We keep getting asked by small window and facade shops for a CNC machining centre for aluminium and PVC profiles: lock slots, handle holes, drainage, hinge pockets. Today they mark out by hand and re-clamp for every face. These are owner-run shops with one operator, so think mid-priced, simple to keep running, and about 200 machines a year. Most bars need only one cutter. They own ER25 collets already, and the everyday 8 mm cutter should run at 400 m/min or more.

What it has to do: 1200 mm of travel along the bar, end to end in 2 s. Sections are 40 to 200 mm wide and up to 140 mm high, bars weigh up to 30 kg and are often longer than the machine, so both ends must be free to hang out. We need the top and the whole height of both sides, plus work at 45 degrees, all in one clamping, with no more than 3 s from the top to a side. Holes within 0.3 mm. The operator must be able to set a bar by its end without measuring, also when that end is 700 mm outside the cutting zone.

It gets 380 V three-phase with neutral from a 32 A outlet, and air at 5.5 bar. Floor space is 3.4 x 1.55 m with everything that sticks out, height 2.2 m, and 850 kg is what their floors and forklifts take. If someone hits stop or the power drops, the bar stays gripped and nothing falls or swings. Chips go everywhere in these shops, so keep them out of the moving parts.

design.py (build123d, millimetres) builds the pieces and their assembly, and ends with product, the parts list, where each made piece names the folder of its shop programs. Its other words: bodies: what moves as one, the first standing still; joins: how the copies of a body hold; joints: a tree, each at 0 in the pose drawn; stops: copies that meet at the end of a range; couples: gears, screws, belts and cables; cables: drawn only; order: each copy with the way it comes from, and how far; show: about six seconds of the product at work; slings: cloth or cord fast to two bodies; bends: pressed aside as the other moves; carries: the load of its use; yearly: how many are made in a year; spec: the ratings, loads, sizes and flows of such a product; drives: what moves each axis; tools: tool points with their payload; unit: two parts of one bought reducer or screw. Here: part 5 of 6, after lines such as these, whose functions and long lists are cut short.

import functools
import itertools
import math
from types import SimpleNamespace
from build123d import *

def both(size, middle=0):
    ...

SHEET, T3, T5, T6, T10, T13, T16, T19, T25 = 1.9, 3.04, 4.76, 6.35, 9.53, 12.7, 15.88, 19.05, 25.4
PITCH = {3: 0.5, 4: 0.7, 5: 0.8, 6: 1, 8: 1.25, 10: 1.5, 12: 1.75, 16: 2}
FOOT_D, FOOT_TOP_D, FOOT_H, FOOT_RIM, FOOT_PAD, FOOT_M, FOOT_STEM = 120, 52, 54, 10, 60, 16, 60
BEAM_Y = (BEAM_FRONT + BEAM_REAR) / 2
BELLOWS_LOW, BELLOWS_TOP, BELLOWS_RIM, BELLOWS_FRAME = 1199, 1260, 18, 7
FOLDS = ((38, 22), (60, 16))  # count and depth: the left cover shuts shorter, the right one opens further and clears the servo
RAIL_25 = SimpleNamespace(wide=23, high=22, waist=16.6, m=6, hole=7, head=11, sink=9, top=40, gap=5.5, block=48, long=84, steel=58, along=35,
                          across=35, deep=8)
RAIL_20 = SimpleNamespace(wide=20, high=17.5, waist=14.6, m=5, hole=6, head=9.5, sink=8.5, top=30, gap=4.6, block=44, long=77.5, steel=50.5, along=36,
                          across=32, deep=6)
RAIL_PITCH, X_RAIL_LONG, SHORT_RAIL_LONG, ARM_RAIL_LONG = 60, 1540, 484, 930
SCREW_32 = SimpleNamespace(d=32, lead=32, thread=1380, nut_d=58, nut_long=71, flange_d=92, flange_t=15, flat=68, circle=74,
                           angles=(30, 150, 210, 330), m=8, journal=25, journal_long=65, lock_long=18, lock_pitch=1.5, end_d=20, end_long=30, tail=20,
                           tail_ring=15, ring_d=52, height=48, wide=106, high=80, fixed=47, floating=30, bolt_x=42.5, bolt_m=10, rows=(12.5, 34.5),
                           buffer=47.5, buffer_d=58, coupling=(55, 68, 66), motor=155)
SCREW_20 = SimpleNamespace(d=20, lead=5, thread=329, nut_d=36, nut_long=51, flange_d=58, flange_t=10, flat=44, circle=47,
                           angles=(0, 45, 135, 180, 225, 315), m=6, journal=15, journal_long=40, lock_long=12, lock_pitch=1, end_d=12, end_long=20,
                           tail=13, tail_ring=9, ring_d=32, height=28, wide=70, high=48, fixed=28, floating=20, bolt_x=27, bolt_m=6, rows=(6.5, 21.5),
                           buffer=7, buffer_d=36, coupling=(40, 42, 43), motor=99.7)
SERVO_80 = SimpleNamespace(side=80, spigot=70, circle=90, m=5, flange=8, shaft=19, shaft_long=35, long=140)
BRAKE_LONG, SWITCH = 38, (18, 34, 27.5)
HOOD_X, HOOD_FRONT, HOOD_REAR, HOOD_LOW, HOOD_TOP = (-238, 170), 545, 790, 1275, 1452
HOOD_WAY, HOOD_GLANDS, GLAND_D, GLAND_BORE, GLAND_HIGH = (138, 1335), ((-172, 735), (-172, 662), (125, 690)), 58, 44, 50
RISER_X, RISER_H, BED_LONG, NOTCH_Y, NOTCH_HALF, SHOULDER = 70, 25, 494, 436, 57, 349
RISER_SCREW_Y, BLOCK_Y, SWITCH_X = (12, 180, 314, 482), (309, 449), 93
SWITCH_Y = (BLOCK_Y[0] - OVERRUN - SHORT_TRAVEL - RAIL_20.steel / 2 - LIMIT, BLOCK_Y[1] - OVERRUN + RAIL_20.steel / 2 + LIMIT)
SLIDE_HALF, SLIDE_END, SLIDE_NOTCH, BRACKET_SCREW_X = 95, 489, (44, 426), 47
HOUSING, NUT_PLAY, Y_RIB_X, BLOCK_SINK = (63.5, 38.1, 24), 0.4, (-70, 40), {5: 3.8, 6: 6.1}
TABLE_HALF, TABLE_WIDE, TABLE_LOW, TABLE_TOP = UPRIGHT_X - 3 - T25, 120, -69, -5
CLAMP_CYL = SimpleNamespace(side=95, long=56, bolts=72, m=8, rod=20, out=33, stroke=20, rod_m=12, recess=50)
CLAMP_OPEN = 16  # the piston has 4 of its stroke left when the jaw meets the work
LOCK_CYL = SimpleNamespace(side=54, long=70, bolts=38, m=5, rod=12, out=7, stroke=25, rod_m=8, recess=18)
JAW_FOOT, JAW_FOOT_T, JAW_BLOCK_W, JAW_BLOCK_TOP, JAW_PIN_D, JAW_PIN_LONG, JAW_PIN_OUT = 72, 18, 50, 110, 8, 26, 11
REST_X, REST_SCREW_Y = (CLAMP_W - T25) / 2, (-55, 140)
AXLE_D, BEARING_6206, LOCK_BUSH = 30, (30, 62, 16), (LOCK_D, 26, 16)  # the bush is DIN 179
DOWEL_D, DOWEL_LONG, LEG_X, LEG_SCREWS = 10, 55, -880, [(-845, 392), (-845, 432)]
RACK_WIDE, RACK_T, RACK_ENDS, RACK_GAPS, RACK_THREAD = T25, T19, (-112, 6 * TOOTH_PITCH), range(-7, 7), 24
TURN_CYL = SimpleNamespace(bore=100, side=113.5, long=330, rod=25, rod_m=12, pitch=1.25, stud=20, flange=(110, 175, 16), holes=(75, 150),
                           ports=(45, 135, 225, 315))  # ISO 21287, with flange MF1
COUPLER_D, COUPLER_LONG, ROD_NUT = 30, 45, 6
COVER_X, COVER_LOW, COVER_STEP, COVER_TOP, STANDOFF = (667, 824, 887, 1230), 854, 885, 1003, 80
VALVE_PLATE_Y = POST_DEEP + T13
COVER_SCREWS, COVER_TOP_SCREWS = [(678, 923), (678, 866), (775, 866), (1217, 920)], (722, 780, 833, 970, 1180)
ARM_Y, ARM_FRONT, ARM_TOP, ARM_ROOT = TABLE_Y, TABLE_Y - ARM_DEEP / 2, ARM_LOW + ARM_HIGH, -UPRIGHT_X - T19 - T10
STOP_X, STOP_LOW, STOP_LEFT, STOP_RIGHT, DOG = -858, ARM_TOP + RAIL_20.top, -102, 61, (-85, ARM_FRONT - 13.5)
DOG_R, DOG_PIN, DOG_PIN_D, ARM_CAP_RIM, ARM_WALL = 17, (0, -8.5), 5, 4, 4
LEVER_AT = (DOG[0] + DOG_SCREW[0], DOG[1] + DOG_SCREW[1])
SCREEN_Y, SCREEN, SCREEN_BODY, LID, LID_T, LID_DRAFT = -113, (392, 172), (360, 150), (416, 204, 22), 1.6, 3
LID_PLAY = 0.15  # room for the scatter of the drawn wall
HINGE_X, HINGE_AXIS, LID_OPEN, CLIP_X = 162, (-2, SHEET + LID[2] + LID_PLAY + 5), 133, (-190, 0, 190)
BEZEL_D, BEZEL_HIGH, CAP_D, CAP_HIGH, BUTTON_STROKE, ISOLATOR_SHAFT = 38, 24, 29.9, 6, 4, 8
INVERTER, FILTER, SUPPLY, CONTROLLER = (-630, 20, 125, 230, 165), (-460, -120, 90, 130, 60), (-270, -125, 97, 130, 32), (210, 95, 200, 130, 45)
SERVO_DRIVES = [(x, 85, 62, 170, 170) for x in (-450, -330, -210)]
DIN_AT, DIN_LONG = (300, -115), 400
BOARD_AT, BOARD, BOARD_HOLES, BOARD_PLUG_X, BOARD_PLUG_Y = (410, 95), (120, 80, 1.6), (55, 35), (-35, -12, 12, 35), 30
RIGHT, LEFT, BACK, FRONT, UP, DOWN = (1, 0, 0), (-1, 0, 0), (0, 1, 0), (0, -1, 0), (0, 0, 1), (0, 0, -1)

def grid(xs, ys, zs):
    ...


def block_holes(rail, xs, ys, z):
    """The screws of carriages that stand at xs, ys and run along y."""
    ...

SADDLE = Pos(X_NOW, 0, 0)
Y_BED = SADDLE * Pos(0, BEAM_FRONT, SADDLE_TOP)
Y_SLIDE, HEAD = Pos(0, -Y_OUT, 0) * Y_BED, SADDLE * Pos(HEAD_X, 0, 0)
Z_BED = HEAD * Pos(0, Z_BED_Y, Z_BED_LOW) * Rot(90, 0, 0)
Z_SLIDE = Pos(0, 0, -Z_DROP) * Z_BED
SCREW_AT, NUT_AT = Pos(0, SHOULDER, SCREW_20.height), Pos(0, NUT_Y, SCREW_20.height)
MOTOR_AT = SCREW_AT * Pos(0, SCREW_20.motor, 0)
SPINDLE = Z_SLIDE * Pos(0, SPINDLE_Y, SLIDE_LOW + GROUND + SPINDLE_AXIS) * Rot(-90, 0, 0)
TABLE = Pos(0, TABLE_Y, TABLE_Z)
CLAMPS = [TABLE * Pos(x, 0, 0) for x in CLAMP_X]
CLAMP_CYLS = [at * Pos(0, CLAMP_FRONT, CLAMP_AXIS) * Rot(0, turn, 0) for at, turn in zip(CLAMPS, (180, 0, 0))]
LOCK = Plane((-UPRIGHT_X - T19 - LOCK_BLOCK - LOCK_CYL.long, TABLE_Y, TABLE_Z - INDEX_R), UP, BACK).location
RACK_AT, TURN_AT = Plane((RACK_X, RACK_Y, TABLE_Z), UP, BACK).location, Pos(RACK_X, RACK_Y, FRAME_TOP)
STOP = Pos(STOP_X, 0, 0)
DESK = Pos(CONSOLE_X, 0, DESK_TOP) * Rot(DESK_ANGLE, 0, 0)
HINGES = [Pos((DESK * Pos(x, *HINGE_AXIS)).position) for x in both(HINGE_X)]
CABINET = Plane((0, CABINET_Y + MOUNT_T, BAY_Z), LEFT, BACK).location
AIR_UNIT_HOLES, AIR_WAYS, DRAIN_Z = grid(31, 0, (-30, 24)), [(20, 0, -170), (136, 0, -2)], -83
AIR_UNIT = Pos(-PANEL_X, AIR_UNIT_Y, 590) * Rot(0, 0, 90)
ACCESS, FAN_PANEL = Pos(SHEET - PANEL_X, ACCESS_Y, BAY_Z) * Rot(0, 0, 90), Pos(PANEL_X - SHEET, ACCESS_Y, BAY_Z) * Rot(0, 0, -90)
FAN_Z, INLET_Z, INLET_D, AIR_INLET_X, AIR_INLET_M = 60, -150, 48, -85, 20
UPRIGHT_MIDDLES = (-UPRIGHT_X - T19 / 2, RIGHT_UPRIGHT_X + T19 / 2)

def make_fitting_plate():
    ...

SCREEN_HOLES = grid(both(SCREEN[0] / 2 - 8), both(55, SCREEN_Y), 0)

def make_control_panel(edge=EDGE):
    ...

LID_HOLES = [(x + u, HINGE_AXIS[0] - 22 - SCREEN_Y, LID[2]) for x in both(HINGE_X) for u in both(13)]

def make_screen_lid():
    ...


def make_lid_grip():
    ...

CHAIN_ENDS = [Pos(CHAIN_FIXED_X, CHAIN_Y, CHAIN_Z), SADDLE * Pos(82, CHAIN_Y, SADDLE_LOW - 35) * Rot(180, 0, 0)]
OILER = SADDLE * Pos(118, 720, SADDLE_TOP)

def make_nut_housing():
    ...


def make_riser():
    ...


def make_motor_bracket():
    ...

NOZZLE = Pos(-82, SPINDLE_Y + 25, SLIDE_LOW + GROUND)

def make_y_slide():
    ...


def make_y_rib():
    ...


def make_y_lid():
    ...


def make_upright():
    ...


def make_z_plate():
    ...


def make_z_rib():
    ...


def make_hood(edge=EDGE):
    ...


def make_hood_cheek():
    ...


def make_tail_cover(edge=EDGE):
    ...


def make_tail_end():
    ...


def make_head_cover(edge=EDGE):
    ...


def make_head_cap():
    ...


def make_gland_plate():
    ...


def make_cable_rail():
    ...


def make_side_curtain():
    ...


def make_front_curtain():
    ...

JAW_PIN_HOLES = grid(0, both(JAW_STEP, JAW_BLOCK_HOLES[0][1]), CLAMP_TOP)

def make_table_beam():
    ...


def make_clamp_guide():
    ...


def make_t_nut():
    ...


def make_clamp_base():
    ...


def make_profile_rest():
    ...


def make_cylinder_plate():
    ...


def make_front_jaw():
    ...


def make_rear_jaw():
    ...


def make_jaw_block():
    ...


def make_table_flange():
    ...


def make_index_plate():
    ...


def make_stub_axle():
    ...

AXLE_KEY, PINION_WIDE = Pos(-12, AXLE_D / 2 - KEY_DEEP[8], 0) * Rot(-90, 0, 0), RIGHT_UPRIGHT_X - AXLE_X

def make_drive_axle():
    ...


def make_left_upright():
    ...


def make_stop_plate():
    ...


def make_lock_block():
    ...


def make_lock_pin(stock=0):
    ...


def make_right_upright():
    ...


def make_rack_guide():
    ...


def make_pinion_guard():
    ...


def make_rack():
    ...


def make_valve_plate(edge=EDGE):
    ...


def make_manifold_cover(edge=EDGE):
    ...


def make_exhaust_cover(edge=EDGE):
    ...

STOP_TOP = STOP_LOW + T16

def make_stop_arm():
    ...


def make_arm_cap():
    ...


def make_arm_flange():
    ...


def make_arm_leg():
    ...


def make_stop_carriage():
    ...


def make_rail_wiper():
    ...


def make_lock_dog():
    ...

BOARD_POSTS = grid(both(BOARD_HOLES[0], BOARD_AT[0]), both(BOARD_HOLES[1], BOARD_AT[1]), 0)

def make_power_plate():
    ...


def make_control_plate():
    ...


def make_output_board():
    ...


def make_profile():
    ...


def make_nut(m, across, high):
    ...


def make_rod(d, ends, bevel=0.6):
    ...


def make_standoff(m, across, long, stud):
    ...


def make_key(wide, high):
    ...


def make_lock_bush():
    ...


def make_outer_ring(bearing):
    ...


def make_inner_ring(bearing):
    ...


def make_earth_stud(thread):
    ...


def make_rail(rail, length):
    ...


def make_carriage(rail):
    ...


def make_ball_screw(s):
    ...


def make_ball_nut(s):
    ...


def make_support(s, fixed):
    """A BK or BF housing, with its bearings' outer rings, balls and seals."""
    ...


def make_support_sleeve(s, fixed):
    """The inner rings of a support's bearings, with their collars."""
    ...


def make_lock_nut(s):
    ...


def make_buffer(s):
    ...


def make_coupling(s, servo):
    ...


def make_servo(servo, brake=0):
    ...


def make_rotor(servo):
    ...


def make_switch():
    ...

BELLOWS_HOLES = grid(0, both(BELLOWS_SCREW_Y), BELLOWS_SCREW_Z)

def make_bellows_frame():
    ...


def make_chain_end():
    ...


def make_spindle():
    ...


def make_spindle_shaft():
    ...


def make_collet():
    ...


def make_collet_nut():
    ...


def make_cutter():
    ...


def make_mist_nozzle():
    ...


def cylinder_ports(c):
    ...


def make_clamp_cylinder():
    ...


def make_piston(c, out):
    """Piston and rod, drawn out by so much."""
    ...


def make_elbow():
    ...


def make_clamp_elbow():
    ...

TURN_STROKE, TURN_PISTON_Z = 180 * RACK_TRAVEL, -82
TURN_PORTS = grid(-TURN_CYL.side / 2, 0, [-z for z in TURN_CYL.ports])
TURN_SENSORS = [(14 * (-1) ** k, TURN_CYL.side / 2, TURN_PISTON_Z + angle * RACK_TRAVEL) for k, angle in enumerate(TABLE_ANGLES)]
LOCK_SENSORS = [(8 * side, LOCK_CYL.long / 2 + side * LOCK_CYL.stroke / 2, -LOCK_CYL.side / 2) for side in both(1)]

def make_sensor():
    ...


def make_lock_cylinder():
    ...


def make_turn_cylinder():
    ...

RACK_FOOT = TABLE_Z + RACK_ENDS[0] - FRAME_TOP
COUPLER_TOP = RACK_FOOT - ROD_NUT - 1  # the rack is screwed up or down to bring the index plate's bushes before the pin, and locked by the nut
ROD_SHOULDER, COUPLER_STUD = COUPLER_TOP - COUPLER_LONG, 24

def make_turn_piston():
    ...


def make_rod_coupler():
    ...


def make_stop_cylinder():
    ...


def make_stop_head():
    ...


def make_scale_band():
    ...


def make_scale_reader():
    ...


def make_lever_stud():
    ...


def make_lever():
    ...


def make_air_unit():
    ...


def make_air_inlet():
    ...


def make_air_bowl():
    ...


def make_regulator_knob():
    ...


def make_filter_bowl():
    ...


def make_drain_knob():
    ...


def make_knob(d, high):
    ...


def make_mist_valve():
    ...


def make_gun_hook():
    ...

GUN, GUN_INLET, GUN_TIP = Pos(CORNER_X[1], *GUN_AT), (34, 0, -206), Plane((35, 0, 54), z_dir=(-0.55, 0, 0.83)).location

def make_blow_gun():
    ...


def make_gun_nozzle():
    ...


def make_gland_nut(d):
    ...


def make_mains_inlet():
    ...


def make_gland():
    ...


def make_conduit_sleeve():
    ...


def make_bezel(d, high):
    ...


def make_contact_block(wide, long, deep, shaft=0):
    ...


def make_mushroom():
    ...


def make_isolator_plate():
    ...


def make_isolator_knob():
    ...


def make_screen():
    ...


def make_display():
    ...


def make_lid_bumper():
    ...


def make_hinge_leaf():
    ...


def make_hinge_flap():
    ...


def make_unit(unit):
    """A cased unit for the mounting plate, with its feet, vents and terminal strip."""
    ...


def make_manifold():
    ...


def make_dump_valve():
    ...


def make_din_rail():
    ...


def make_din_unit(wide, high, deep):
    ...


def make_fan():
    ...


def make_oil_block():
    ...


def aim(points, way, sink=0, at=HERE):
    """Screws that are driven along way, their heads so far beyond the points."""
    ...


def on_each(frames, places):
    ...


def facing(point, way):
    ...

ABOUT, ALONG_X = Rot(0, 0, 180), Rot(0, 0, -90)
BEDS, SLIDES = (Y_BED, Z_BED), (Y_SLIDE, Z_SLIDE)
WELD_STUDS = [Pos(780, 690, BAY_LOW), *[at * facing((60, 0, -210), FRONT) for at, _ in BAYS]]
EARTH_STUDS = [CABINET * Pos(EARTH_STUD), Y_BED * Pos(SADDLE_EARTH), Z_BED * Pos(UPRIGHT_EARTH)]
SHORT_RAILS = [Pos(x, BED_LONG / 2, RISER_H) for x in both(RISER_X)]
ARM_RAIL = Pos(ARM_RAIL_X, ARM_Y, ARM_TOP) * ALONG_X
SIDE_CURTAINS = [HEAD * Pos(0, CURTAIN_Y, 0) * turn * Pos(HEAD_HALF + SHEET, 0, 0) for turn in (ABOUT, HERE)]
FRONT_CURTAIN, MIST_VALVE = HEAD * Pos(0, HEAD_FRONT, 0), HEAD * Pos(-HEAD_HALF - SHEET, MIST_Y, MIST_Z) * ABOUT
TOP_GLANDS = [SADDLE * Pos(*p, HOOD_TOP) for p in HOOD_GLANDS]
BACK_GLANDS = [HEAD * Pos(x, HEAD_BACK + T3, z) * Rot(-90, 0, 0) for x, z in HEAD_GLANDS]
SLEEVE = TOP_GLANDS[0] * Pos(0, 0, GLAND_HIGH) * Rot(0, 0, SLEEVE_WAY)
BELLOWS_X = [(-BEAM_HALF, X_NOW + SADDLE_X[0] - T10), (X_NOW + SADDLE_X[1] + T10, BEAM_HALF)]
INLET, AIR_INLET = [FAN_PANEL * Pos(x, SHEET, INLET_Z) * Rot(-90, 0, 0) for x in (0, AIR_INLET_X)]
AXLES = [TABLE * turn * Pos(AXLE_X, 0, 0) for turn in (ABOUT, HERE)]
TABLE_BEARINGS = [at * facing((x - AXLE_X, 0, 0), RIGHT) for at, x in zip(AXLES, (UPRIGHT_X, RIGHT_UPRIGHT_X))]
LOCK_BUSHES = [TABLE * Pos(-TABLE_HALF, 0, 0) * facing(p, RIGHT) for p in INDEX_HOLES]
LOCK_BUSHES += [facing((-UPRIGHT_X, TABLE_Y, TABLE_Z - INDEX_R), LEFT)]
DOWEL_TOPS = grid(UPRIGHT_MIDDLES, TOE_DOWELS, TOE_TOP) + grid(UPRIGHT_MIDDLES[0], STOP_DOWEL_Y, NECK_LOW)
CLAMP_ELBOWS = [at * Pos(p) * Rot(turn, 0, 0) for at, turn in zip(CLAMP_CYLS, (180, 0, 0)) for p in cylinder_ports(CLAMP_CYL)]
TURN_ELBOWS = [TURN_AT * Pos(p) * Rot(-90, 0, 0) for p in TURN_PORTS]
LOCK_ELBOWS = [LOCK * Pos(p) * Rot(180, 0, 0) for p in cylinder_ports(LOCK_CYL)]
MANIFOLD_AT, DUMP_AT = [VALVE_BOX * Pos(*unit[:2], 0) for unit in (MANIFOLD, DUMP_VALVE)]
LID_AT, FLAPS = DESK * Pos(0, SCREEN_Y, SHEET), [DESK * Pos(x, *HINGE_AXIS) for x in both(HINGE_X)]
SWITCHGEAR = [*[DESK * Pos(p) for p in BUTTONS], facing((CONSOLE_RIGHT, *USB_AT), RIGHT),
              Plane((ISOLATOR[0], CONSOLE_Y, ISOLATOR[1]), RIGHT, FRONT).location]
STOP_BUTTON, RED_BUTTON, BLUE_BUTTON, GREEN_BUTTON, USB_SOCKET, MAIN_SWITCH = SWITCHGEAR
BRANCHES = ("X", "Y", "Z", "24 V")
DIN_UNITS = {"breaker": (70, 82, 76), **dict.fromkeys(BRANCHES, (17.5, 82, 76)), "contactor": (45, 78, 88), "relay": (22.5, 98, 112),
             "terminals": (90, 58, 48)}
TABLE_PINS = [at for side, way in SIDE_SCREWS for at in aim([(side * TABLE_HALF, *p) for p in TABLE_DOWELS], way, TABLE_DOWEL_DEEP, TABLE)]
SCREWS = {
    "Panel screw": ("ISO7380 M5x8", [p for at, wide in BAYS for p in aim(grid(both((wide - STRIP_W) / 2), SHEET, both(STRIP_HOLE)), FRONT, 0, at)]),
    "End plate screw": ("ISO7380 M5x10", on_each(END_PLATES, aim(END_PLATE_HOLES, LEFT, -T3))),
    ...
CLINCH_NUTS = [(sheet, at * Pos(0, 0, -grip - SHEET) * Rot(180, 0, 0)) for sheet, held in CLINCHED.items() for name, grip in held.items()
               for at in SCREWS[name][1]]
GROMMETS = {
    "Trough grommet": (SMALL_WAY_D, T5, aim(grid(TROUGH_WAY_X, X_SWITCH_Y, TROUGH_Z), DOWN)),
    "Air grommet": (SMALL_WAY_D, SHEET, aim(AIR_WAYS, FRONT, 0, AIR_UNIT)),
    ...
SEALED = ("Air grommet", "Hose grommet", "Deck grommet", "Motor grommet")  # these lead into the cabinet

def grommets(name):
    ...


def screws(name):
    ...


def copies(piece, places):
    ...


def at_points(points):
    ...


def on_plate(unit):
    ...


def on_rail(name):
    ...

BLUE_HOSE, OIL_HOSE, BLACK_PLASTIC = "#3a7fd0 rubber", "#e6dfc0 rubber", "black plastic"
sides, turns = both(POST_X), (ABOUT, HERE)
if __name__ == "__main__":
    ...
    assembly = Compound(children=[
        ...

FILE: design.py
        *copies(make_bellows_frame(), [Pos(x, BEAM_Y, 0) for start, end in BELLOWS_X for x in (start, end - BELLOWS_FRAME)]),  # Bellows frame
        *screws("Bellows screw"),  # Bellows screw
        *copies(make_chain_end(), CHAIN_ENDS),  # Chain end
        *screws("Tray screw"),  # Tray screw
        *screws("Chain screw"),  # Chain screw
        OILER * make_oil_block(),  # Oil block-1
        *screws("Oil block screw"),  # Oil block screw

        *copies(make_riser(), on_each(BEDS, at_points(grid(both(RISER_X), 0, 0)))),  # Riser
        *screws("Riser screw"),  # Riser screw
        *copies(make_rail(RAIL_20, SHORT_RAIL_LONG), on_each(BEDS, SHORT_RAILS)),  # Short rail
        *screws("Short rail screw"),  # Short rail screw
        *copies(make_carriage(RAIL_20), on_each(SLIDES, at_points(grid(both(RISER_X), BLOCK_Y, RISER_H)))),  # Short carriage
        *copies(make_ball_screw(SCREW_20), on_each(BEDS, [SCREW_AT])),  # Ball screw
        *copies(make_ball_nut(SCREW_20), on_each(SLIDES, [NUT_AT])),  # Ball nut
        *copies(make_nut_housing(), on_each(SLIDES, [NUT_AT])),  # Nut housing
        *screws("Nut screw"),  # Nut screw
        *copies(make_support(SCREW_20, True), on_each(BEDS, [SCREW_AT])),  # Fixed support
        *copies(make_support_sleeve(SCREW_20, True), on_each(BEDS, [SCREW_AT])),  # Fixed sleeve
        *copies(make_support(SCREW_20, False), on_each(BEDS, [SCREW_AT])),  # Floating support
        *copies(make_support_sleeve(SCREW_20, False), on_each(BEDS, [SCREW_AT])),  # Floating sleeve
        *screws("Support screw"),  # Support screw
        *copies(make_buffer(SCREW_20), on_each(BEDS, [SCREW_AT * Pos(0, -y, 0) for y in (SCREW_20.thread, SCREW_20.buffer)])),  # Buffer
        *copies(make_lock_nut(SCREW_20), on_each(BEDS, [SCREW_AT])),  # Lock nut
        *copies(make_coupling(SCREW_20, SERVO_80), on_each(BEDS, [SCREW_AT])),  # Coupling
        *copies(make_motor_bracket(), BEDS),  # Motor bracket
        *screws("Bracket screw"),  # Bracket screw
        Y_BED * MOTOR_AT * make_servo(SERVO_80),  # Y servo-1
        Y_BED * MOTOR_AT * make_rotor(SERVO_80),  # Y rotor-1
        Z_BED * MOTOR_AT * make_servo(SERVO_80, BRAKE_LONG),  # Z servo-1
        Z_BED * MOTOR_AT * make_rotor(SERVO_80),  # Z rotor-1
        *screws("Servo screw"),  # Servo screw
        *copies(make_switch(), on_each(BEDS, at_points(grid(SWITCH_X, SWITCH_Y, 0)))),  # Axis switch
        *screws("Switch screw"),  # Switch screw
        Y_SLIDE * make_y_slide(),  # Y slide-1
        *copies(make_y_rib(), [Y_SLIDE * Pos(x, 0, 0) for x in Y_RIB_X]),  # Y rib
        Y_SLIDE * make_y_lid(),  # Y lid-1
        Z_BED * make_upright(),  # Upright-1
        Z_SLIDE * make_z_plate(),  # Z plate-1
        *copies(make_z_rib(), [Z_SLIDE * Pos(x, 0, 0) for x in both(SLIDE_HALF + T10 / 2)]),  # Z rib
        *screws("Z rib screw"),  # Z rib screw
        *screws("Slide screw"),  # Slide screw
        *screws("Housing screw"),  # Housing screw
        SPINDLE * make_spindle(),  # Spindle-1
        SPINDLE * make_spindle_shaft(),  # Spindle shaft-1
        SPINDLE * make_collet(),  # Collet-1
        SPINDLE * make_collet_nut(),  # Collet nut-1
        SPINDLE * make_cutter(),  # Cutter-1
        *screws("Spindle screw"),  # Spindle screw
        Z_SLIDE * NOZZLE * make_mist_nozzle(),  # Mist nozzle-1
        *screws("Nozzle screw"),  # Nozzle screw

        SADDLE * make_hood(),  # Hood-1
        *screws("Hood screw"),  # Hood screw
        *grommets("Hood grommet"),  # Hood grommet
        *copies(make_hood_cheek(), [SADDLE * Pos(x, 0, 0) for x in (HOOD_X[0] + SHEET / 2, HOOD_X[1] - SHEET / 2)]),  # Hood cheek
        SADDLE * make_tail_cover(),  # Tail cover-1
        SADDLE * make_tail_end(),  # Tail end-1
        *screws("Tail screw"),  # Tail screw
        HEAD * make_head_cover(),  # Head cover-1
        HEAD * make_head_cap(),  # Head cap-1
        *screws("Head screw"),  # Head screw
        HEAD * make_cable_rail(),  # Cable rail-1
        *screws("Cable rail screw"),  # Cable rail screw
        *copies(make_side_curtain(), SIDE_CURTAINS),  # Side curtain
        FRONT_CURTAIN * make_front_curtain(),  # Front curtain-1
        *screws("Curtain screw"),  # Curtain screw
        MIST_VALVE * make_mist_valve(),  # Mist valve-1
        *copies(make_knob(14, 9), [MIST_VALVE * facing((18, 16, z), BACK) for z in both(9, -11)]),  # Mist knob
        *screws("Mist valve screw"),  # Mist valve screw
        *copies(make_gland(), TOP_GLANDS),  # Hood gland
        *copies(make_gland_nut(GLAND_BORE + 6), on_each(TOP_GLANDS, [Pos(0, 0, -SHEET - 6)])),  # Hood gland nut
        HEAD * make_gland_plate(),  # Gland plate-1
        *screws("Gland plate screw"),  # Gland plate screw
        *copies(make_gland(), BACK_GLANDS),  # Head gland
        *copies(make_gland_nut(GLAND_BORE + 6), on_each(BACK_GLANDS, [Pos(0, 0, -T3 - 6)])),  # Head gland nut
        SLEEVE * make_conduit_sleeve(),  # Conduit sleeve-1

        TABLE * make_table_beam(),  # Table beam-1
        *copies(make_clamp_guide(), [TABLE * turn for turn in turns]),  # Clamp guide
        *screws("Guide screw"),  # Guide screw
        *copies(make_rod(JAW_PIN_D, (0, JAW_PIN_LONG), 0.8), TABLE_PINS),  # Table dowel
        TABLE * Pos(-TABLE_HALF, 0, 0) * make_index_plate(),  # Index plate-1
        *copies(make_lock_bush(), LOCK_BUSHES),  # Lock bush
        TABLE * Pos(TABLE_HALF, 0, 0) * make_table_flange(),  # Table flange-1
        *screws("Flange screw"),  # Flange screw
        AXLES[0] * make_stub_axle(),  # Stub axle-1
        AXLES[1] * make_drive_axle(),  # Drive axle-1
        AXLES[1] * AXLE_KEY * make_key(8, 7),  # Axle key-1
        *copies(make_inner_ring(BEARING_6206), TABLE_BEARINGS),  # Table bearing inner
        *copies(make_outer_ring(BEARING_6206), TABLE_BEARINGS),  # Table bearing outer
        *copies(make_fitting_plate(), at_points(grid(UPRIGHT_MIDDLES, 0, 0))),  # Fitting plate
        make_left_upright(),  # Left upright-1
        make_right_upright(),  # Right upright-1
        *screws("Upright screw"),  # Upright screw
        *copies(make_rod(DOWEL_D, (0, DOWEL_LONG), 1), aim(DOWEL_TOPS, DOWN, DOWEL_LONG)),  # Dowel
        make_stop_plate(),  # Stop plate-1
        *screws("Stop plate screw"),  # Stop plate screw
        LOCK * make_lock_block(),  # Lock block-1
        LOCK * make_lock_cylinder(),  # Lock cylinder-1
        *copies(make_sensor(), [LOCK * Pos(p) * ALONG_X for p in LOCK_SENSORS]),  # Lock sensor
        LOCK * make_piston(LOCK_CYL, 0),  # Lock piston-1
        LOCK * Pos(0, LOCK_CYL.long + LOCK_CYL.out, 0) * make_lock_pin(),  # Lock pin-1
        *screws("Lock screw"),  # Lock screw
        *copies(make_t_nut(), CLAMPS),  # T nut
        *copies(make_clamp_base(), CLAMPS),  # Clamp base
        *copies(make_profile_rest(), on_each(CLAMPS, at_points(grid(both(REST_X), 0, 0)))),  # Profile rest
        *screws("Rest screw"),  # Rest screw
        *screws("Rest end screw"),  # Rest end screw
        *copies(make_cylinder_plate(), CLAMPS),  # Cylinder plate
        *screws("Plate foot screw"),  # Plate foot screw
        *copies(make_clamp_cylinder(), CLAMP_CYLS),  # Clamp cylinder
        *copies(make_piston(CLAMP_CYL, CLAMP_OPEN), CLAMP_CYLS),  # Clamp piston
        *screws("Cylinder screw"),  # Cylinder screw
        *copies(make_clamp_elbow(), CLAMP_ELBOWS[::2]),  # Check elbow
        *copies(make_clamp_elbow(), CLAMP_ELBOWS[1::2]),  # Pilot elbow
        *copies(make_elbow(), TURN_ELBOWS + LOCK_ELBOWS),  # Elbow
        *copies(make_front_jaw(), CLAMPS),  # Front jaw
        *screws("Front jaw screw"),  # Front jaw screw
        *copies(make_jaw_block(), CLAMPS),  # Jaw block
        *copies(make_rod(JAW_PIN_D, (0, JAW_PIN_LONG), 0.8), on_each(CLAMPS, aim(JAW_PIN_HOLES, DOWN, JAW_PIN_OUT))),  # Jaw pin
        *screws("Jaw block screw"),  # Jaw block screw
        *copies(make_rear_jaw(), CLAMPS),  # Rear jaw
        *screws("Rear jaw screw"),  # Rear jaw screw
        TABLE * make_profile(),  # Profile-1

        RACK_AT * make_rack(),  # Rack-1
        make_rack_guide(),  # Rack guide-1
        *screws("Rack guide screw"),  # Rack guide screw
        make_pinion_guard(),  # Pinion guard-1
        *screws("Guard screw"),  # Guard screw
        TURN_AT * make_turn_cylinder(),  # Turn cylinder-1
        *copies(make_sensor(), [TURN_AT * Plane(p, UP, FRONT).location for p in TURN_SENSORS]),  # Turn sensor
        TURN_AT * make_turn_piston(),  # Turn piston-1
        TURN_AT * make_rod_coupler(),  # Rod coupler-1
        TURN_AT * Pos(0, 0, RACK_FOOT - ROD_NUT) * make_nut(TURN_CYL.rod_m, 18, ROD_NUT),  # Rod nut-1
        *screws("Turn cylinder screw"),  # Turn cylinder screw
        make_valve_plate(),  # Valve plate-1
        *screws("Valve plate screw"),  # Valve plate screw
        MANIFOLD_AT * make_manifold(),  # Valve manifold-1
        DUMP_AT * make_dump_valve(),  # Dump valve-1
        *screws("Valve screw"),  # Valve screw
        *copies(make_standoff(4, 7, STANDOFF, 8), [facing((x, VALVE_PLATE_Y, z), FRONT) for x, z in COVER_SCREWS]),  # Cover standoff
        make_manifold_cover(),  # Manifold cover-1
        make_exhaust_cover(),  # Exhaust cover-1
        *screws("Cover screw"),  # Cover screw

        make_stop_arm(),  # Stop arm-1
        make_arm_cap(),  # Arm cap-1
        *screws("Arm cap screw"),  # Arm cap screw
        make_arm_flange(),  # Arm flange-1
        *screws("Arm root screw"),  # Arm root screw
        *screws("Arm flange screw"),  # Arm flange screw
        *screws("Arm edge screw"),  # Arm edge screw
        make_arm_leg(),  # Arm leg-1
        *screws("Leg screw"),  # Leg screw
        ARM_RAIL * make_rail(RAIL_20, ARM_RAIL_LONG),  # Arm rail-1
        *screws("Arm rail screw"),  # Arm rail screw
        make_scale_band(),  # Scale band-1
        Pos(STOP_X, ARM_Y, ARM_TOP) * ALONG_X * make_carriage(RAIL_20),  # Arm carriage-1
        STOP * make_stop_carriage(),  # Stop carriage-1
        *screws("Stop carriage screw"),  # Stop carriage screw
        *copies(make_rail_wiper(), [STOP * Pos(x, 0, 0) for x in both(50)]),  # Rail wiper
        *screws("Wiper screw"),  # Wiper screw
        STOP * make_scale_reader(),  # Scale reader-1
        *screws("Reader screw"),  # Reader screw
        STOP * Pos(*DOG, 0) * make_lock_dog(),  # Lock dog-1
        STOP * Pos(*DOG, 0) * Pos(*DOG_PIN, STOP_LOW - 11) * make_rod(DOG_PIN_D, (0, 16), 0.5),  # Dog pin-1
        STOP * Pos(*LEVER_AT, STOP_TOP) * make_lever_stud(),  # Lever stud-1
        STOP * Pos(*LEVER_AT, STOP_TOP) * make_lever(),  # Lever-1
        STOP * make_stop_cylinder(),  # Stop cylinder-1
        STOP * make_stop_head(),  # Stop head-1
        *screws("Stop cylinder screw"),  # Stop cylinder screw

        DESK * make_control_panel(),  # Control panel-1
        *screws("Control panel screw"),  # Control panel screw
        DESK * make_screen(),  # Screen-1
        DESK * make_display(),  # Display-1
        *screws("Screen screw"),  # Screen screw
        STOP_BUTTON * make_bezel(BEZEL_D, BEZEL_HIGH),  # Stop bezel-1
        STOP_BUTTON * Pos(0, 0, BEZEL_HIGH - CAP_HIGH) * make_mushroom(),  # Mushroom-1
        *copies(make_bezel(BEZEL_D, BEZEL_HIGH), SWITCHGEAR[1:4]),  # Button bezel
        RED_BUTTON * Pos(0, 0, BEZEL_HIGH - CAP_HIGH) * make_knob(CAP_D, CAP_HIGH),  # Red cap-1
        BLUE_BUTTON * Pos(0, 0, BEZEL_HIGH - CAP_HIGH) * make_knob(CAP_D, CAP_HIGH),  # Blue cap-1
        GREEN_BUTTON * Pos(0, 0, BEZEL_HIGH - CAP_HIGH) * make_knob(CAP_D, CAP_HIGH),  # Green cap-1
        *copies(make_contact_block(30, 32, 38), SWITCHGEAR[:4]),  # Contact block
        USB_SOCKET * make_bezel(28, 14),  # USB socket-1
        USB_SOCKET * Pos(0, 0, -SHEET - 6) * make_nut(22, 27, 6),  # USB nut-1
        MAIN_SWITCH * make_isolator_plate(),  # Isolator plate-1
        MAIN_SWITCH * make_isolator_knob(),  # Isolator knob-1
        MAIN_SWITCH * make_contact_block(54, 60, 56, ISOLATOR_SHAFT),  # Isolator block-1
        LID_AT * make_screen_lid(),  # Screen lid-1
        *copies(make_lid_grip(), [LID_AT * Pos(x, -LID[1] / 2 - LID_PLAY, 0) for x in CLIP_X]),  # Lid grip
        *copies(make_lid_bumper(), aim(grid(both(LID[0] / 2 - 12), 0, LID[2]), UP, 0, LID_AT)),  # Lid bumper
        *copies(make_hinge_leaf(), HINGES),  # Hinge leaf
        *copies(make_hinge_flap(), FLAPS),  # Hinge flap
        *screws("Hinge screw"),  # Hinge screw
        *screws("Lid screw"),  # Lid screw
        *copies(make_nut(4, 7, 3.2), [LID_AT * Pos(x, y, z - LID_T - 3.2) for x, y, z in LID_HOLES]),  # Lid nut
        AIR_UNIT * make_air_unit(),  # Air unit-1
        AIR_UNIT * Pos(0, 39, 0) * make_filter_bowl(),  # Filter bowl-1
        AIR_UNIT * Pos(62, 39, 0) * make_air_bowl(),  # Air bowl-1
        AIR_UNIT * Pos(0, 39, 29) * make_regulator_knob(),  # Regulator knob-1
        AIR_UNIT * Pos(0, 39, DRAIN_Z) * make_drain_knob(),  # Drain knob-1
        AIR_UNIT * Pos(62, 39, 29) * make_knob(18, 19),  # Oiler dome-1
        *screws("Air unit screw"),  # Air unit screw
        GUN * make_gun_hook(),  # Gun hook-1
        *screws("Hook screw"),  # Hook screw
        GUN * make_blow_gun(),  # Blow gun-1
        GUN * make_gun_nozzle(),  # Gun nozzle-1
        GUN * GUN_TIP * make_knob(10, 22),  # Gun tip-1

        CABINET * make_power_plate(),  # Power plate-1
        CABINET * make_control_plate(),  # Control plate-1
        *screws("Mounting screw"),  # Mounting screw
        on_plate(INVERTER) * make_unit(INVERTER),  # Inverter-1
        on_plate(FILTER) * make_unit(FILTER),  # Mains filter-1
        on_plate(SUPPLY) * make_unit(SUPPLY),  # Power supply-1
        on_plate(CONTROLLER) * make_unit(CONTROLLER),  # Controller-1
        *copies(make_unit(SERVO_DRIVES[0]), map(on_plate, SERVO_DRIVES)),  # Servo drive
        on_plate(DIN_AT) * make_din_rail(),  # DIN rail-1
        *screws("Power unit screw"),  # Power unit screw
        *screws("Control unit screw"),  # Control unit screw
        on_rail("breaker") * make_din_unit(*DIN_UNITS["breaker"]),  # Breaker-1
        *copies(make_din_unit(*DIN_UNITS["X"]), map(on_rail, BRANCHES[:3])),  # Drive breaker
        on_rail("24 V") * make_din_unit(*DIN_UNITS["24 V"]),  # Supply breaker-1
        on_rail("contactor") * make_din_unit(*DIN_UNITS["contactor"]),  # Contactor-1
        on_rail("relay") * make_din_unit(*DIN_UNITS["relay"]),  # Safety relay-1
        on_rail("terminals") * make_din_unit(*DIN_UNITS["terminals"]),  # Terminals-1
        *copies(make_standoff(3, 5.5, 10, 6), [CABINET * Pos(p) for p in BOARD_POSTS]),  # Board standoff
        CABINET * Pos(*BOARD_AT, 10) * make_output_board(),  # Output board-1
        *screws("Board screw"),  # Board screw
        FAN_PANEL * Pos(0, 0, FAN_Z) * make_fan(),  # Fan-1
        *screws("Fan screw"),  # Fan screw
        INLET * make_mains_inlet(),  # Mains inlet-1
        *screws("Inlet screw"),  # Inlet screw
        AIR_INLET * make_air_inlet(),  # Air inlet-1
        AIR_INLET * Pos(0, 0, -SHEET - 6) * make_nut(AIR_INLET_M, 24, 6),  # Air inlet nut-1
        *copies(make_earth_stud(5), EARTH_STUDS),  # Earth stud
    ])


# ---- The product

COUNT = {
    **dict.fromkeys(("Sill tube", "Front post", "Middle post", "Rear post", "Post cap", "Hole plug", "Header cap", "Side panel", "Rear door",
                     "Panel seal", "Door seal", "Door filter", "Fitting plate", "Beam end", "Rail tube", "Rail pad", "End plate", "Pump", "X rail",
                     "X buffer", "X switch", "Saddle flange", "Chain end", "Ball screw", "Ball nut", "Nut housing", "Fixed support", "Fixed sleeve",
                     "Floating support", "Floating sleeve", "Lock nut", "Coupling", "Motor bracket", "Y rib", "Z rib", "Hood cheek",
                     "Side curtain", "Mist knob", "Clamp guide", "Table bearing inner", "Table bearing outer", "Rail wiper",
                     "Hinge leaf", "Hinge flap", "Mains clamp", "Slot grommet", "Lock sensor", "Lid bumper"), 2),
    **dict.fromkeys(("T nut", "Clamp base", "Cylinder plate", "Clamp cylinder", "Clamp piston", "Front jaw", "Jaw block", "Rear jaw", "Button bezel",
                     "Lid grip", "Servo drive", "Drive breaker", "Hood gland", "Hood gland nut", "Head gland", "Head gland nut", "Earth stud",
                     "Filter mat", "Check elbow", "Pilot elbow"), 3),
    **dict.fromkeys(("Long tube", "Side tube", "Pad gusset", "Beam rib", "Rail tube cap", "X carriage", "Riser", "Short rail", "Buffer",
                     "Axis switch", "Bellows frame", "Cover standoff", "Contact block", "Lid nut", "Board standoff", "Turn sensor",
                     "Table dowel"), 4),
    **dict.fromkeys(("Foot pad", "Foot", "Foot nut", "Profile rest", "Jaw pin", "Dowel"), 6),
    "Short carriage": 8, "Elbow": 6, "Panel strip": 12, "Lock bush": len(LOCK_BUSHES), "Weld stud": len(WELD_STUDS), "Clinch nut": len(CLINCH_NUTS),
    **{name: len(places) for name, (*_, places) in (SCREWS | GROMMETS).items()},
}


def each(*names, part=(0, 1)):
    """The copies of these pieces: all, or the k-th of n equal shares; a name with its number stands for itself."""
    k, n = part
    found = []
    for name in names:
        count = COUNT.get(name, 1)
        found += [name] if name[-1].isdigit() else [f"{name}-{i + 1}" for i in range(k * count // n, (k + 1) * count // n)]
    return found


def nuts_of(sheet):
    return [f"Clinch nut-{k + 1}" for k, (owner, _) in enumerate(CLINCH_NUTS) if owner == sheet]


def made(material, finish, *names, **more):
    return {name: {"folder": name.lower().replace(" ", "_"), "material": material, "finish": finish, **more} for name in names}


def bought(what, finish, grams, *threads, **more):
    return {"bought": what, "finish": finish, "grams": grams, **({"threads": [t for group in threads for t in group]} if threads else {}), **more}


def threaded(d, points, way, long, male=False, pitch=None):
    return [{"male": male, "d": d, "pitch": pitch or PITCH[d], "from": list(p), "to": list(Vector(p) + Vector(way) * long)} for p in points]


def male(d, point, way, long, pitch=None):
    return threaded(d, [point], way, long, True, pitch)


def female(d, point, way, long, pitch=None):
    return threaded(d, [point], way, long, False, pitch)


def guide_set(rail, size, length, rating, grams_a_mm, grams):
    what = f"profile rail and carriage {size}, standard, {length} long, {rating} kN"
    return bought(what, "steel", round(grams_a_mm * length)), bought(what, "steel", grams,
        threaded(rail.m, block_holes(rail, 0, 0, rail.top), DOWN, rail.deep))


def screw_set(s, names, rating, grams):
    """The pieces of a ball screw with its supports, lock nut, coupling and buffers."""
    what, lock = f"ball screw and nut {s.d} x {s.lead}, thread {s.thread} long, {rating} kN", (0, s.fixed, 0)
    fixed, floating = f"fixed bearing support BK{s.journal}, paired angular contact bearings", f"floating bearing support BF{s.journal}"
    return dict(zip(names, (
        bought(what, "steel", grams[0], male(s.journal, lock, BACK, s.lock_long, s.lock_pitch)), bought(what, "steel", grams[1]),
        bought(fixed, "blackened steel", grams[2]), bought(fixed, "steel", grams[3]), bought(floating, "blackened steel", grams[4]),
        bought(floating, "steel", grams[5]), bought(f"bearing lock nut M{s.journal} x {s.lock_pitch} with set screw", "blackened steel", grams[6],
            female(s.journal, lock, BACK, s.lock_long - 1, s.lock_pitch)),
        bought(f"jaw coupling {s.coupling[0]} x {s.coupling[2]} with slit clamp hubs, bores {s.end_d} and 19", "aluminium", grams[7]),
        bought(f"polyurethane end buffer for a {s.d} screw", "black rubber", grams[8], material="rubber"))))


def cylinder_set(c, what, grams):
    return (bought(what, "aluminium", grams[0], threaded(9.73, cylinder_ports(c), RIGHT, 7.5, pitch=0.907)),
            bought(what, "steel", grams[1], female(c.rod_m, (0, c.long + c.out, 0), FRONT, 1.6 * c.rod_m)))


def unit(what, *parts):
    """The parts of one bought unit: name, finish, grams and threads of each."""
    return {name: bought(what, *rest) for name, *rest in parts}


def standoff(m, across, long, stud, grams):
    return bought(f"male-female hexagon standoff M{m} x {long} + {stud}, {across} across flats, brass", "brass", grams,
                  male(m, (0, 0, 0), DOWN, stud), female(m, (0, 0, long), DOWN, 2 * m))


MILD, DC01, C45, AL, AL_SECTION = "mild steel S235", "steel DC01", "steel C45", "aluminium 6061-T6", "aluminium 6063-T6"
LIGHT, DARK, BLACK, BLUE = "#dfe0e3 paint", "#55565b paint", "#1d1d1f paint", "#0a66d8 paint"
RED, YELLOW = "#d8261c plastic", "#f2cb0c plastic"
SCREW_PARTS = ("Ball screw", "Ball nut", "Fixed support", "Fixed sleeve", "Floating support", "Floating sleeve", "Lock nut", "Coupling", "Buffer")

LOCK_UNIT = "compact air cylinder 40 x 25, double acting, G1/8, with two position sensors"
BARREL = male(22, (0, 0, 0), DOWN, 14, 1)

PIECES = {
    **made(MILD, LIGHT, "Sill tube", "Long tube", "Side tube", "Front post", "Middle post", "Rear post", "Post cap", "Post lug", "Header",
           "Header cap", "Panel strip", "Deck", "Table pad", "Drive pad", "Pad gusset", "Beam wall", "Beam back", "Beam end", "Beam rib", "Trough",
           "Rail tube", "Rail tube cap", "Rail pad", "Fixed pad", "Floating pad"),
    **made(DC01, LIGHT, "Side panel", "Access panel", "Fan panel", "Rear door", "Cabinet floor", "Partition", "Front panel", "Corner cover",
           "Corner cheek", "Console skin", "Console cheek", "Socket cheek", "Console back", "Header filler", "Chain tray"),
    **made(DC01, DARK, "Left chute", "Right chute", "Hood", "Hood cheek", "Tail cover", "Tail end", "Head cover", "Head cap", "Manifold cover",
           "Exhaust cover"),
    **made(MILD, DARK, "End plate", "Saddle", "Saddle flange", "Apron", "Y slide", "Y rib", "Y lid", "Upright", "Gland plate", "Cable rail",
           "Left upright", "Stop plate"),
    **made(MILD, BLACK, "Right upright", "Valve plate", "Arm leg"),
    **made(MILD, "blackened steel", "X nut housing", "Nut housing", "Riser", "Motor bracket", "Motor bulkhead", "T nut", "Index plate",
           "Table flange", "Fitting plate", "Arm flange"),
    **made(MILD, "zinc steel", "Clamp guide", "Lock dog", "Z plate", "Z rib", "Power plate", "Control plate"),
    **made(C45, "blackened steel", "Stub axle"),
    **made("alloy steel 42CrMo4", "blackened steel", "Drive axle", "Lock pin"),
    **made("alloy steel 42CrMo4", "blackened steel", "Rack",
           threads=female(TURN_CYL.rod_m, (RACK_ENDS[0], 0, 0), RIGHT, RACK_THREAD, TURN_CYL.pitch)),
    **made(MILD, LIGHT, "Foot pad", threads=female(FOOT_M, (0, 0, 0), DOWN, T16)),
    **made(DC01, BLACK, "Control panel", "Pinion guard"),
    **made(AL, "aluminium", "Lock block", "Clamp base", "Profile rest", "Cylinder plate", "Jaw block", "Stop carriage"),
    **made(AL, BLUE, "Front jaw", "Rear jaw"),
    **made(AL, BLACK, "Arm cap"),
    **made(AL_SECTION, "aluminium", "Table beam"),
    **made(AL_SECTION, "aluminium", "Stop arm", inside="black paint"),
    **made("cast iron", "blackened steel", "Rack guide"),
    **made("PETG", "#1f8f68 plastic", "Rail wiper"),
    **made("PETG", "#0a66d8 plastic", "Lid grip"),
    **made("PETG", "clear", "Screen lid"),
    **made("PVC", "clear", "Side curtain", "Front curtain", flexible=True),
    **made("FR4", "green plastic", "Output board"),
    "Profile": bought("aluminium window profile 80 x 64, the work", "white paint", 4100, material="aluminium 6063-T6", prop=True),

    **{name: {"bought": size, **({"finish": "stainless steel"} if "7380" in size or name == "Cylinder screw" else {})}
       for name, (size, _) in SCREWS.items()},
    "Foot": bought("stainless levelling foot 120, stem M16 x 60", "chrome", 1500, male(FOOT_M, (0, 0, FOOT_H), UP, FOOT_STEM)),
    "Foot nut": {"bought": "ISO4035 M16"}, "Rod nut": {"bought": "ISO4035 M12x1.25"}, "Lid nut": {"bought": "ISO4032 M4"},
    "Clinch nut": {"bought": "CLINCH M4"}, "Lid bumper": {"bought": "FOOT 8x3", "finish": "#0a66d8 rubber"},
    "Dowel": {"bought": f"ISO2338 {DOWEL_D}x{DOWEL_LONG}"}, "Dog pin": {"bought": "ISO2338 5x16"},
    **dict.fromkeys(("Jaw pin", "Table dowel"), {"bought": f"ISO2338 {JAW_PIN_D}x{JAW_PIN_LONG}"}),
    "Lock bush": bought("drill bush DIN 179 A 18 x 26 x 16, hardened and ground", "steel", 35),
    "Rod coupler": bought("self-aligning rod coupler M12 x 1.25", "zinc steel", 210,
                          female(TURN_CYL.rod_m, (0, 0, ROD_SHOULDER), UP, TURN_CYL.stud + 3, TURN_CYL.pitch),
                          male(TURN_CYL.rod_m, (0, 0, COUPLER_TOP), UP, COUPLER_STUD, TURN_CYL.pitch)),
    "Hole plug": bought("hole plug for a 25 hole", BLACK_PLASTIC, 3, material="PA6"),
    "Axle key": bought("parallel key DIN6885 A 8 x 7 x 18, steel C45", "steel", 7),
    "Cover standoff": standoff(4, 7, STANDOFF, 8, 28), "Board standoff": standoff(3, 5.5, 10, 6, 2),
    **unit("ball bearing 6206-2RS, 30 x 62 x 16", ("Table bearing inner", "steel", 60), ("Table bearing outer", "steel", 140)),
    **dict(zip(("X rail", "X carriage"), guide_set(RAIL_25, 25, X_RAIL_LONG, 26.5, 3.21, 510))),
    **dict(zip(("Short rail", "Short carriage"), guide_set(RAIL_20, 20, SHORT_RAIL_LONG, 17.8, 2.21, 300))),
    **dict(zip(("Arm rail", "Arm carriage"), guide_set(RAIL_20, 20, ARM_RAIL_LONG, 17.8, 2.21, 300))),
    **screw_set(SCREW_32, ["X " + name.lower() for name in SCREW_PARTS], 23.7, (8650, 1214, 2100, 170, 1300, 55, 130, 330, 65)),
    **screw_set(SCREW_20, SCREW_PARTS, 15.2, (830, 340, 510, 50, 340, 17, 35, 110, 6)),
    **unit("AC servo motor 110 frame, 1.2 kW, 6 N m, 2000 rpm, 220 V, absolute encoder", ("X servo", BLACK, 5200), ("X rotor", "steel", 1700)),
    **unit("AC servo motor 80 frame, 750 W, 2.4 N m, 3000 rpm, 220 V, absolute encoder", ("Y servo", BLACK, 2100), ("Y rotor", "steel", 700)),
    **unit("AC servo motor 80 frame, 750 W, 2.4 N m, 3000 rpm, 220 V, absolute encoder, 24 V spring brake", ("Z servo", BLACK, 2800),
           ("Z rotor", "steel", 700)),
    **unit("air-cooled spindle motor 3.5 kW, 380 V, 18000 rpm, ER25", ("Spindle", "aluminium", 6400),
           ("Spindle shaft", "steel", 2100, male(32, (0, 0, -96), UP, 24, 1.5))),
    "Collet": bought("slit spring collet ER25, clamp range 15 to 16", "steel", 40),
    "Collet nut": bought("collet nut ER25", "blackened steel", 110, female(32, (0, 0, -98), UP, 19, 1.5)),
    "Cutter": bought("HSS end mill 8, two flutes, shank 16", "steel", 90),
    **{name: bought(f"inductive proximity switch 18 x 18, flush, {face} sensing, range 5 mm, 24 V, PNP", YELLOW, 30)
       for name, face in (("X switch", "side"), ("Axis switch", "top"))},
    **{name: bought(f"pleated way cover, {folds} folds {deep} deep", "black fabric", 900, material="fabric", flexible=True)
       for name, (folds, deep) in zip(("Left bellows", "Right bellows"), FOLDS)},
    "Bellows frame": bought("end frame of a way cover", BLACK, 170, threaded(5, BELLOWS_HOLES, RIGHT, BELLOWS_FRAME), material=AL),
    "Chain end": bought("end bracket of a cable drag chain 45 x 50", BLACK_PLASTIC, 45, material="PA6"),
    "Pump": bought("oil pump with 1 litre tank, 24 V 20 W", "#c8c8c8 plastic", 1600), "Oil block": bought("oil distributor, 3 outlets", "brass", 90),
    "Mist nozzle": bought("oil mist nozzle with jointed hose", "aluminium", 120),
    **unit("mist mixing valve with two needle valves", ("Mist valve", BLACK_PLASTIC, 220), ("Mist knob", YELLOW, 3)),
    **dict.fromkeys(("Hood gland", "Head gland"), bought("conduit gland M50 x 1.5", BLACK_PLASTIC, 70, male(GLAND_BORE + 6, (0, 0, 0), DOWN, 10, 1.5),
        material="PA6")),
    **dict.fromkeys(("Hood gland nut", "Head gland nut"),
                    bought("gland lock nut M50 x 1.5", BLACK_PLASTIC, 9, female(GLAND_BORE + 6, (0, 0, 0), UP, 6, 1.5), material="PA6")),
    **{name: bought(f"rubber {'membrane ' * (name in SEALED)}grommet for a {hole} hole in {wall} sheet", "black rubber", round(hole / 8),
                    material="rubber NBR") for name, (hole, wall, _) in GROMMETS.items()},
    **dict.fromkeys(("Panel seal", "Door seal"),
                    bought("self-adhesive edge seal for a gap of 2, by the metre", "#9a9ca0 rubber", 15, material="rubber NBR")),
    **unit("filter grille 124 x 124 with its mat, IP54", ("Fan filter", "#c8c8c8 plastic", 45), ("Door filter", "#c8c8c8 plastic", 50),
           ("Filter mat", "white fabric", 5)),
    "Mains inlet": bought("mains inlet plug IEC 60309, 400 V 32 A, three phases, neutral and earth", RED, 190),
    "Earth stud": bought("earth stud M5 with toothed lock washer, ring lugs and nuts", "brass", 7, male(5, (0, 0, 0), DOWN, 5)),
    "Weld stud": bought("earth weld stud M5 with toothed lock washer, ring lugs and nuts", "steel", 6, material=MILD),
    "Mains clamp": bought("cable clamp for a 14 cable, strain relief", BLACK_PLASTIC, 8, material="PA6"),
    "Slot grommet": bought("rubber membrane grommet for a slot 72 x 48 in 1.9 sheet", "black rubber", 12, material="rubber NBR"),
    "Air inlet": bought("bulkhead air inlet M20 x 1.5 for a 10 tube, with lockable venting shut-off valve and quick plug", "brass", 140,
                        male(AIR_INLET_M, (0, 0, 0), DOWN, 16, 1.5)),
    "Air inlet nut": bought("bulkhead nut M20 x 1.5", "brass", 9, female(AIR_INLET_M, (0, 0, 0), UP, 6, 1.5)),
    "Conduit sleeve": bought("corrugated conduit 54", BLACK_PLASTIC, 60, material="PA6"),
    **dict(zip(("Clamp cylinder", "Clamp piston"), cylinder_set(CLAMP_CYL, "short-stroke air cylinder 80 x 20, double acting, G1/8", (720, 330)))),
    **dict(zip(("Lock cylinder", "Lock piston"), cylinder_set(LOCK_CYL, LOCK_UNIT, (260, 90)))), "Lock sensor": bought(LOCK_UNIT, BLACK_PLASTIC, 5),
    "Elbow": bought("push-in elbow with flow control, G1/8 to 10", "aluminium", 30, male(9.73, (0, 0, 0), RIGHT, 6, 0.907)),
    **unit("pilot check valve with flow control and manual release, G1/8 to 10, with an elbow for the other port that feeds its pilot",
           *[(name, "aluminium", 45, male(9.73, (0, 0, 0), RIGHT, 6, 0.907)) for name in ("Check elbow", "Pilot elbow")]),
    **unit(f"multi-position air cylinder {TURN_CYL.bore}, three stages, four positions over {TURN_STROKE:.1f}, with flange and four sensors, "
           "each stage shimmed to +0.3/0",
           ("Turn cylinder", "aluminium", 6600, threaded(9.73, TURN_PORTS, RIGHT, 6.5, pitch=0.907)),
           ("Turn piston", "steel", 900, male(TURN_CYL.rod_m, (0, 0, ROD_SHOULDER), UP, TURN_CYL.stud, TURN_CYL.pitch)),
           ("Turn sensor", BLACK_PLASTIC, 5)),
    **unit("twin-rod air cylinder 20 x 10 with stop head", ("Stop cylinder", "aluminium", 420), ("Stop head", "aluminium", 170)),
    **unit(f"magnetic scale {ARM_RAIL_LONG} long with battery display, reads 0.1, sensor in its foot", ("Scale band", "steel", 65),
           ("Scale reader", "#3a3b40 plastic", 180)),
    **unit("adjustable clamping lever M8 x 32", ("Lever stud", "blackened steel", 70, male(8, (0, 0, 0), DOWN, 32)),
           ("Lever", "#f4681a plastic", 45)),
    **unit("filter, regulator and lubricator G1/4, 10 bar", ("Air unit", "aluminium", 520, threaded(44, grid((0, 62), 39, -16), UP, 8, pitch=1.5)),
           *[(name, "clear", 50, male(44, (0, 0, -16), UP, 8, 1.5)) for name in ("Filter bowl", "Air bowl")],
           ("Regulator knob", "#6a6a6e plastic", 15), ("Oiler dome", RED, 4), ("Drain knob", YELLOW, 3)),
    "Gun hook": bought("tool hook", "blackened steel", 20),
    **unit("air blow gun", ("Blow gun", YELLOW, 110), ("Gun nozzle", "chrome", 25), ("Gun tip", BLACK_PLASTIC, 2)),
    **unit("touch panel 13 inch, 24 V 18 W", ("Screen", "#3a3b40 plastic", 2100, threaded(4, [(x, y, SHEET) for x, y, _ in SCREEN_HOLES], UP, 8)),
           ("Display", "#4f86c6 plastic", 150)),
    **unit("emergency stop button 22 mm, 48 mm head, twist release", ("Stop bezel", "chrome", 45, BARREL), ("Mushroom", RED, 20)),
    **unit("industrial push button 22 mm, momentary, flush", ("Button bezel", "chrome", 35, BARREL), ("Red cap", RED, 4),
           ("Blue cap", "#2f9be8 plastic", 4), ("Green cap", "#2fcfae plastic", 4)),
    "Contact block": bought("contact block with fixing ring, 22 mm, 1 NO 2 NC, 10 A", BLACK_PLASTIC, 40, female(22, (0, 0, -SHEET), DOWN, 13, 1)),
    "USB socket": bought("panel USB socket 22 mm with cap", BLACK_PLASTIC, 20, BARREL),
    "USB nut": bought("panel nut M22 x 1", BLACK_PLASTIC, 3, female(22, (0, 0, 0), UP, 6, 1)),
    **unit("padlockable isolator handle, 22 mm fixing", ("Isolator plate", YELLOW, 50, BARREL), ("Isolator knob", RED, 35)),
    "Isolator block": bought("rotary cam switch 32 A, 4 poles, 400 V", BLACK_PLASTIC, 190, female(22, (0, 0, -SHEET), DOWN, 13, 1)),
    **unit("torque hinge 44 wide, 0.5 N m", ("Hinge leaf", BLACK_PLASTIC, 40), ("Hinge flap", BLACK_PLASTIC, 20)),
    "Inverter": bought("frequency inverter 4 kW, 380 V, 9 A, safe torque off, with fan and heat sink", "#3a3b40 plastic", 2600),
    "Mains filter": bought("mains filter 400 V 20 A, three phases and neutral", "zinc steel", 900),
    "Power supply": bought("enclosed power supply 230 V to 24 V, 6.5 A", "aluminium", 480),
    "Controller": bought("CNC controller, 4 axes, 24 V 12 W", "#3a3b40 plastic", 950),
    "Servo drive": bought("AC servo drive 220 V single phase, 1.5 kW, 7.6 A, 23 A peak, safe torque off", "#3a3b40 plastic", 1500),
    "Valve manifold": bought("valve manifold in two pressure zones, 24 V 3 W coils: three bistable 5/2, three 5/2 and two dual 3/2 valves, "
                             "with regulator, pilot check plates, silencers and pressure switch", "aluminium", 1900),
    "Dump valve": bought("soft-start and dump valve G1/4, 24 V 3 W, with a tee at its inlet and a silencer", "aluminium", 450),
    "DIN rail": bought(f"DIN rail 35 x 7.5, {DIN_LONG} long", "zinc steel", 125),
    "Breaker": bought("circuit breaker 4 poles, C20, 400 V", "white plastic", 440),
    "Drive breaker": bought("circuit breaker 1 pole and neutral, C10, 230 V", "white plastic", 115),
    "Supply breaker": bought("circuit breaker 1 pole and neutral, C4, 230 V", "white plastic", 115),
    "Contactor": bought("contactor 25 A, 4 poles, 400 V, coil 24 V", "#8b8d91 plastic", 380),
    "Safety relay": bought("safety relay, two channels, monitored reset, 2 NO instant and 2 NO off-delayed 3 s, 6 A, 24 V", YELLOW, 170),
    "Terminals": bought("terminal blocks 4 mm2 with fuse and earth terminals", "#8b8d91 plastic", 180),
    "Fan": bought("fan 120 x 38, 24 V 6 W", BLACK_PLASTIC, 260, threaded(4, grid(both(52.5), 0, both(52.5)), FRONT, 12)),
}

AXIS_BED = ("Riser", "Riser screw", "Short rail", "Short rail screw", "Fixed support", "Floating support", "Support screw", "Buffer", "Motor bracket",
            "Bracket screw", "Servo screw", "Axis switch", "Switch screw")
AXIS_SLIDE = ("Short carriage", "Ball nut", "Nut housing", "Nut screw", "Slide screw", "Housing screw")
AXIS_SCREW = ("Ball screw", "Fixed sleeve", "Floating sleeve", "Lock nut", "Coupling")
Y_HALF, Z_HALF = (0, 2), (1, 2)
*INDEX_BUSHES, GUIDE_BUSH = each("Lock bush")
DIN_PIECES = ("Breaker", "Drive breaker", "Supply breaker", "Contactor", "Safety relay", "Terminals")
PUSH_BUTTONS = {
    "emergency stop": (STOP_BUTTON, "Mushroom-1", "Stop bezel-1"), "halt button": (RED_BUTTON, "Red cap-1", "Button bezel-1"),
    "reset button": (BLUE_BUTTON, "Blue cap-1", "Button bezel-2"), "start button": (GREEN_BUTTON, "Green cap-1", "Button bezel-3"),
}

BODIES = {
    "base": [],
    "saddle": each("X carriage", "X ball nut", "X nut housing", "X nut screw", "Saddle", "Saddle flange", "Saddle screw", "X housing screw", "Apron",
                   "Apron screw", "Bellows screw", "Chain end-2", "Oil block", "Oil block screw", "Y servo", "Hood", "Hood cheek", "Tail cover",
                   "Tail end", "Tail screw", "Hood gland", "Hood gland nut", "Hood grommet", "Conduit sleeve", "Bellows frame-2", "Bellows frame-3",
                   "Chain screw", "Earth stud-2", "Hood screw", *nuts_of("Hood")) + each(*AXIS_BED, part=Y_HALF),
    "ram": each("Y slide", "Y rib", "Y lid", "Upright", "Z servo", "Head cover", "Head cap", "Gland plate", "Gland plate screw", "Head gland",
                "Head gland nut", "Head screw", "Cable rail", "Cable rail screw", "Side curtain", "Front curtain", "Curtain screw", "Mist valve",
                "Mist knob", "Mist valve screw", "Earth stud-3", *nuts_of("Head cover"))
    + each(*AXIS_SLIDE, part=Y_HALF) + each(*AXIS_BED, part=Z_HALF),
    "head": each("Z plate", "Z rib", "Z rib screw", "Spindle", "Spindle screw", "Mist nozzle", "Nozzle screw") + each(*AXIS_SLIDE, part=Z_HALF),
    "spindle": each("Spindle shaft", "Collet", "Collet nut", "Cutter"),
    "X screw": each(*["X " + name.lower() for name in AXIS_SCREW], "X rotor"),
    "Y screw": each(*AXIS_SCREW, part=Y_HALF) + ["Y rotor-1"],
    "Z screw": each(*AXIS_SCREW, part=Z_HALF) + ["Z rotor-1"],
    "table": each("Table beam", "Clamp guide", "Guide screw", "Table dowel", "Index plate", "Table flange", "Flange screw", "Stub axle", "Drive axle",
                  "Axle key", "Table bearing inner", "T nut", "Clamp base", "Profile rest", "Rest screw", "Rest end screw", "Cylinder plate",
                  "Plate foot screw", "Clamp cylinder", "Cylinder screw", "Jaw block", "Jaw pin", "Jaw block screw", "Rear jaw", "Rear jaw screw",
                  "Profile", "Check elbow", "Pilot elbow", *INDEX_BUSHES),
    **{f"jaw {k + 1}": each("Clamp piston", "Front jaw", "Front jaw screw", part=(k, 3)) for k in range(3)},
    "rack": each("Rack", "Turn piston", "Rod coupler", "Rod nut"),
    "lock": each("Lock piston", "Lock pin"),
    "stop": each("Arm carriage", "Stop carriage", "Stop carriage screw", "Rail wiper", "Wiper screw", "Lock dog", "Dog pin", "Lever stud", "Lever",
                 "Stop cylinder", "Stop cylinder screw", "Scale reader", "Reader screw"),
    "stop head": each("Stop head"),
    "stop plate": each("Stop plate", "Stop plate screw"),
    "lid": each("Screen lid", "Lid grip", "Lid bumper", "Hinge flap", "Lid screw", "Lid nut"),
    "isolator": each("Isolator knob"),
    **{name: [cap] for name, (_, cap, _) in PUSH_BUTTONS.items()},
}

WELDS = {
    "Front post-1": "Sill tube-1, Long tube-4, Side tube-1, Side tube-2, Header-1, Header cap-1, Foot pad-1, Side panel-1, "
                    "Console cheek-1, Console back-1",
    "Front post-2": "Sill tube-1, Long tube-4, Side tube-3, Side tube-4, Foot pad-5, Side panel-2, Corner cover-1, Post lug-1",
    "Middle post-1": "Side tube-1, Side tube-2, Side panel-1, Panel strip-1",
    "Middle post-2": "Side tube-3, Side tube-4, Side panel-2, Panel strip-4",
    "Rear post-1": "Sill tube-2, Long tube-3, Side tube-1, Side tube-2, Post cap-1, Foot pad-2, Panel strip-2, Panel strip-5",
    "Rear post-2": "Sill tube-2, Long tube-3, Side tube-3, Side tube-4, Post cap-2, Foot pad-6, Panel strip-3, Panel strip-8",
    "Sill tube-1": "Foot pad-3, Console back-1, Socket cheek-1", "Sill tube-2": "Foot pad-4, Panel strip-6, Panel strip-7, Cabinet floor-1",
    "Long tube-1": "Side tube-1, Side tube-3, Panel strip-9, Panel strip-10, Panel strip-11, Panel strip-12, Cabinet floor-1, Partition-1",
    "Long tube-2": "Side tube-2, Side tube-4, Panel strip-9, Panel strip-10, Panel strip-11, Panel strip-12, Deck-1, Partition-1, "
                   "Left chute-1, Right chute-1, Beam rib-1, Beam rib-2, Beam rib-3, Beam rib-4",
    "Long tube-3": "Panel strip-6, Panel strip-7, Deck-1",
    "Long tube-4": "Header-1, Left chute-1, Right chute-1, Front panel-1, Socket cheek-1, Console back-1",
    "Header-1": "Header cap-1, Header cap-2", "Header filler-1": "Header cap-2, Socket cheek-1", "Left chute-1": "Right chute-1",
    "Side tube-2": "Table pad-1, Pad gusset-1, Pad gusset-2, Beam end-1", "Side tube-4": "Drive pad-1, Pad gusset-3, Pad gusset-4, Beam end-2",
    "Table pad-1": "Pad gusset-1, Pad gusset-2", "Drive pad-1": "Pad gusset-3, Pad gusset-4",
    "Console skin-1": "Console cheek-1, Socket cheek-1", "Front panel-1": "Socket cheek-1", "Corner cover-1": "Corner cheek-1",
    "Beam wall-1": "Beam end-1, Beam end-2, Beam rib-1, Beam rib-2, Beam rib-3, Beam rib-4, Trough-1, Rail tube-1",
    "Beam back-1": "Beam end-1, Beam end-2, Beam rib-1, Beam rib-2, Beam rib-3, Beam rib-4, Trough-1, Rail tube-2, Chain tray-1",
    "Trough-1": "Rail tube-1, Rail tube-2, Fixed pad-1, Floating pad-1",
    "Rail tube-1": "Rail tube cap-1, Rail tube cap-2, Rail pad-1",
    "Rail tube-2": "Rail tube cap-3, Rail tube cap-4, Rail pad-2",
    "Saddle-1": "Saddle flange-1, Saddle flange-2", "Y slide-1": "Y rib-1, Y rib-2, Upright-1", "Upright-1": "Y rib-1, Y rib-2, Y lid-1",
    "Y lid-1": "Y rib-1, Y rib-2",
    "Hood-1": "Hood cheek-1, Hood cheek-2, Tail cover-1", "Tail cover-1": "Tail end-1", "Head cover-1": "Head cap-1",
}


def paired(how, these, those):
    return [[a, b, how] for a, b in zip(each(*these), itertools.cycle(each(*those)))]
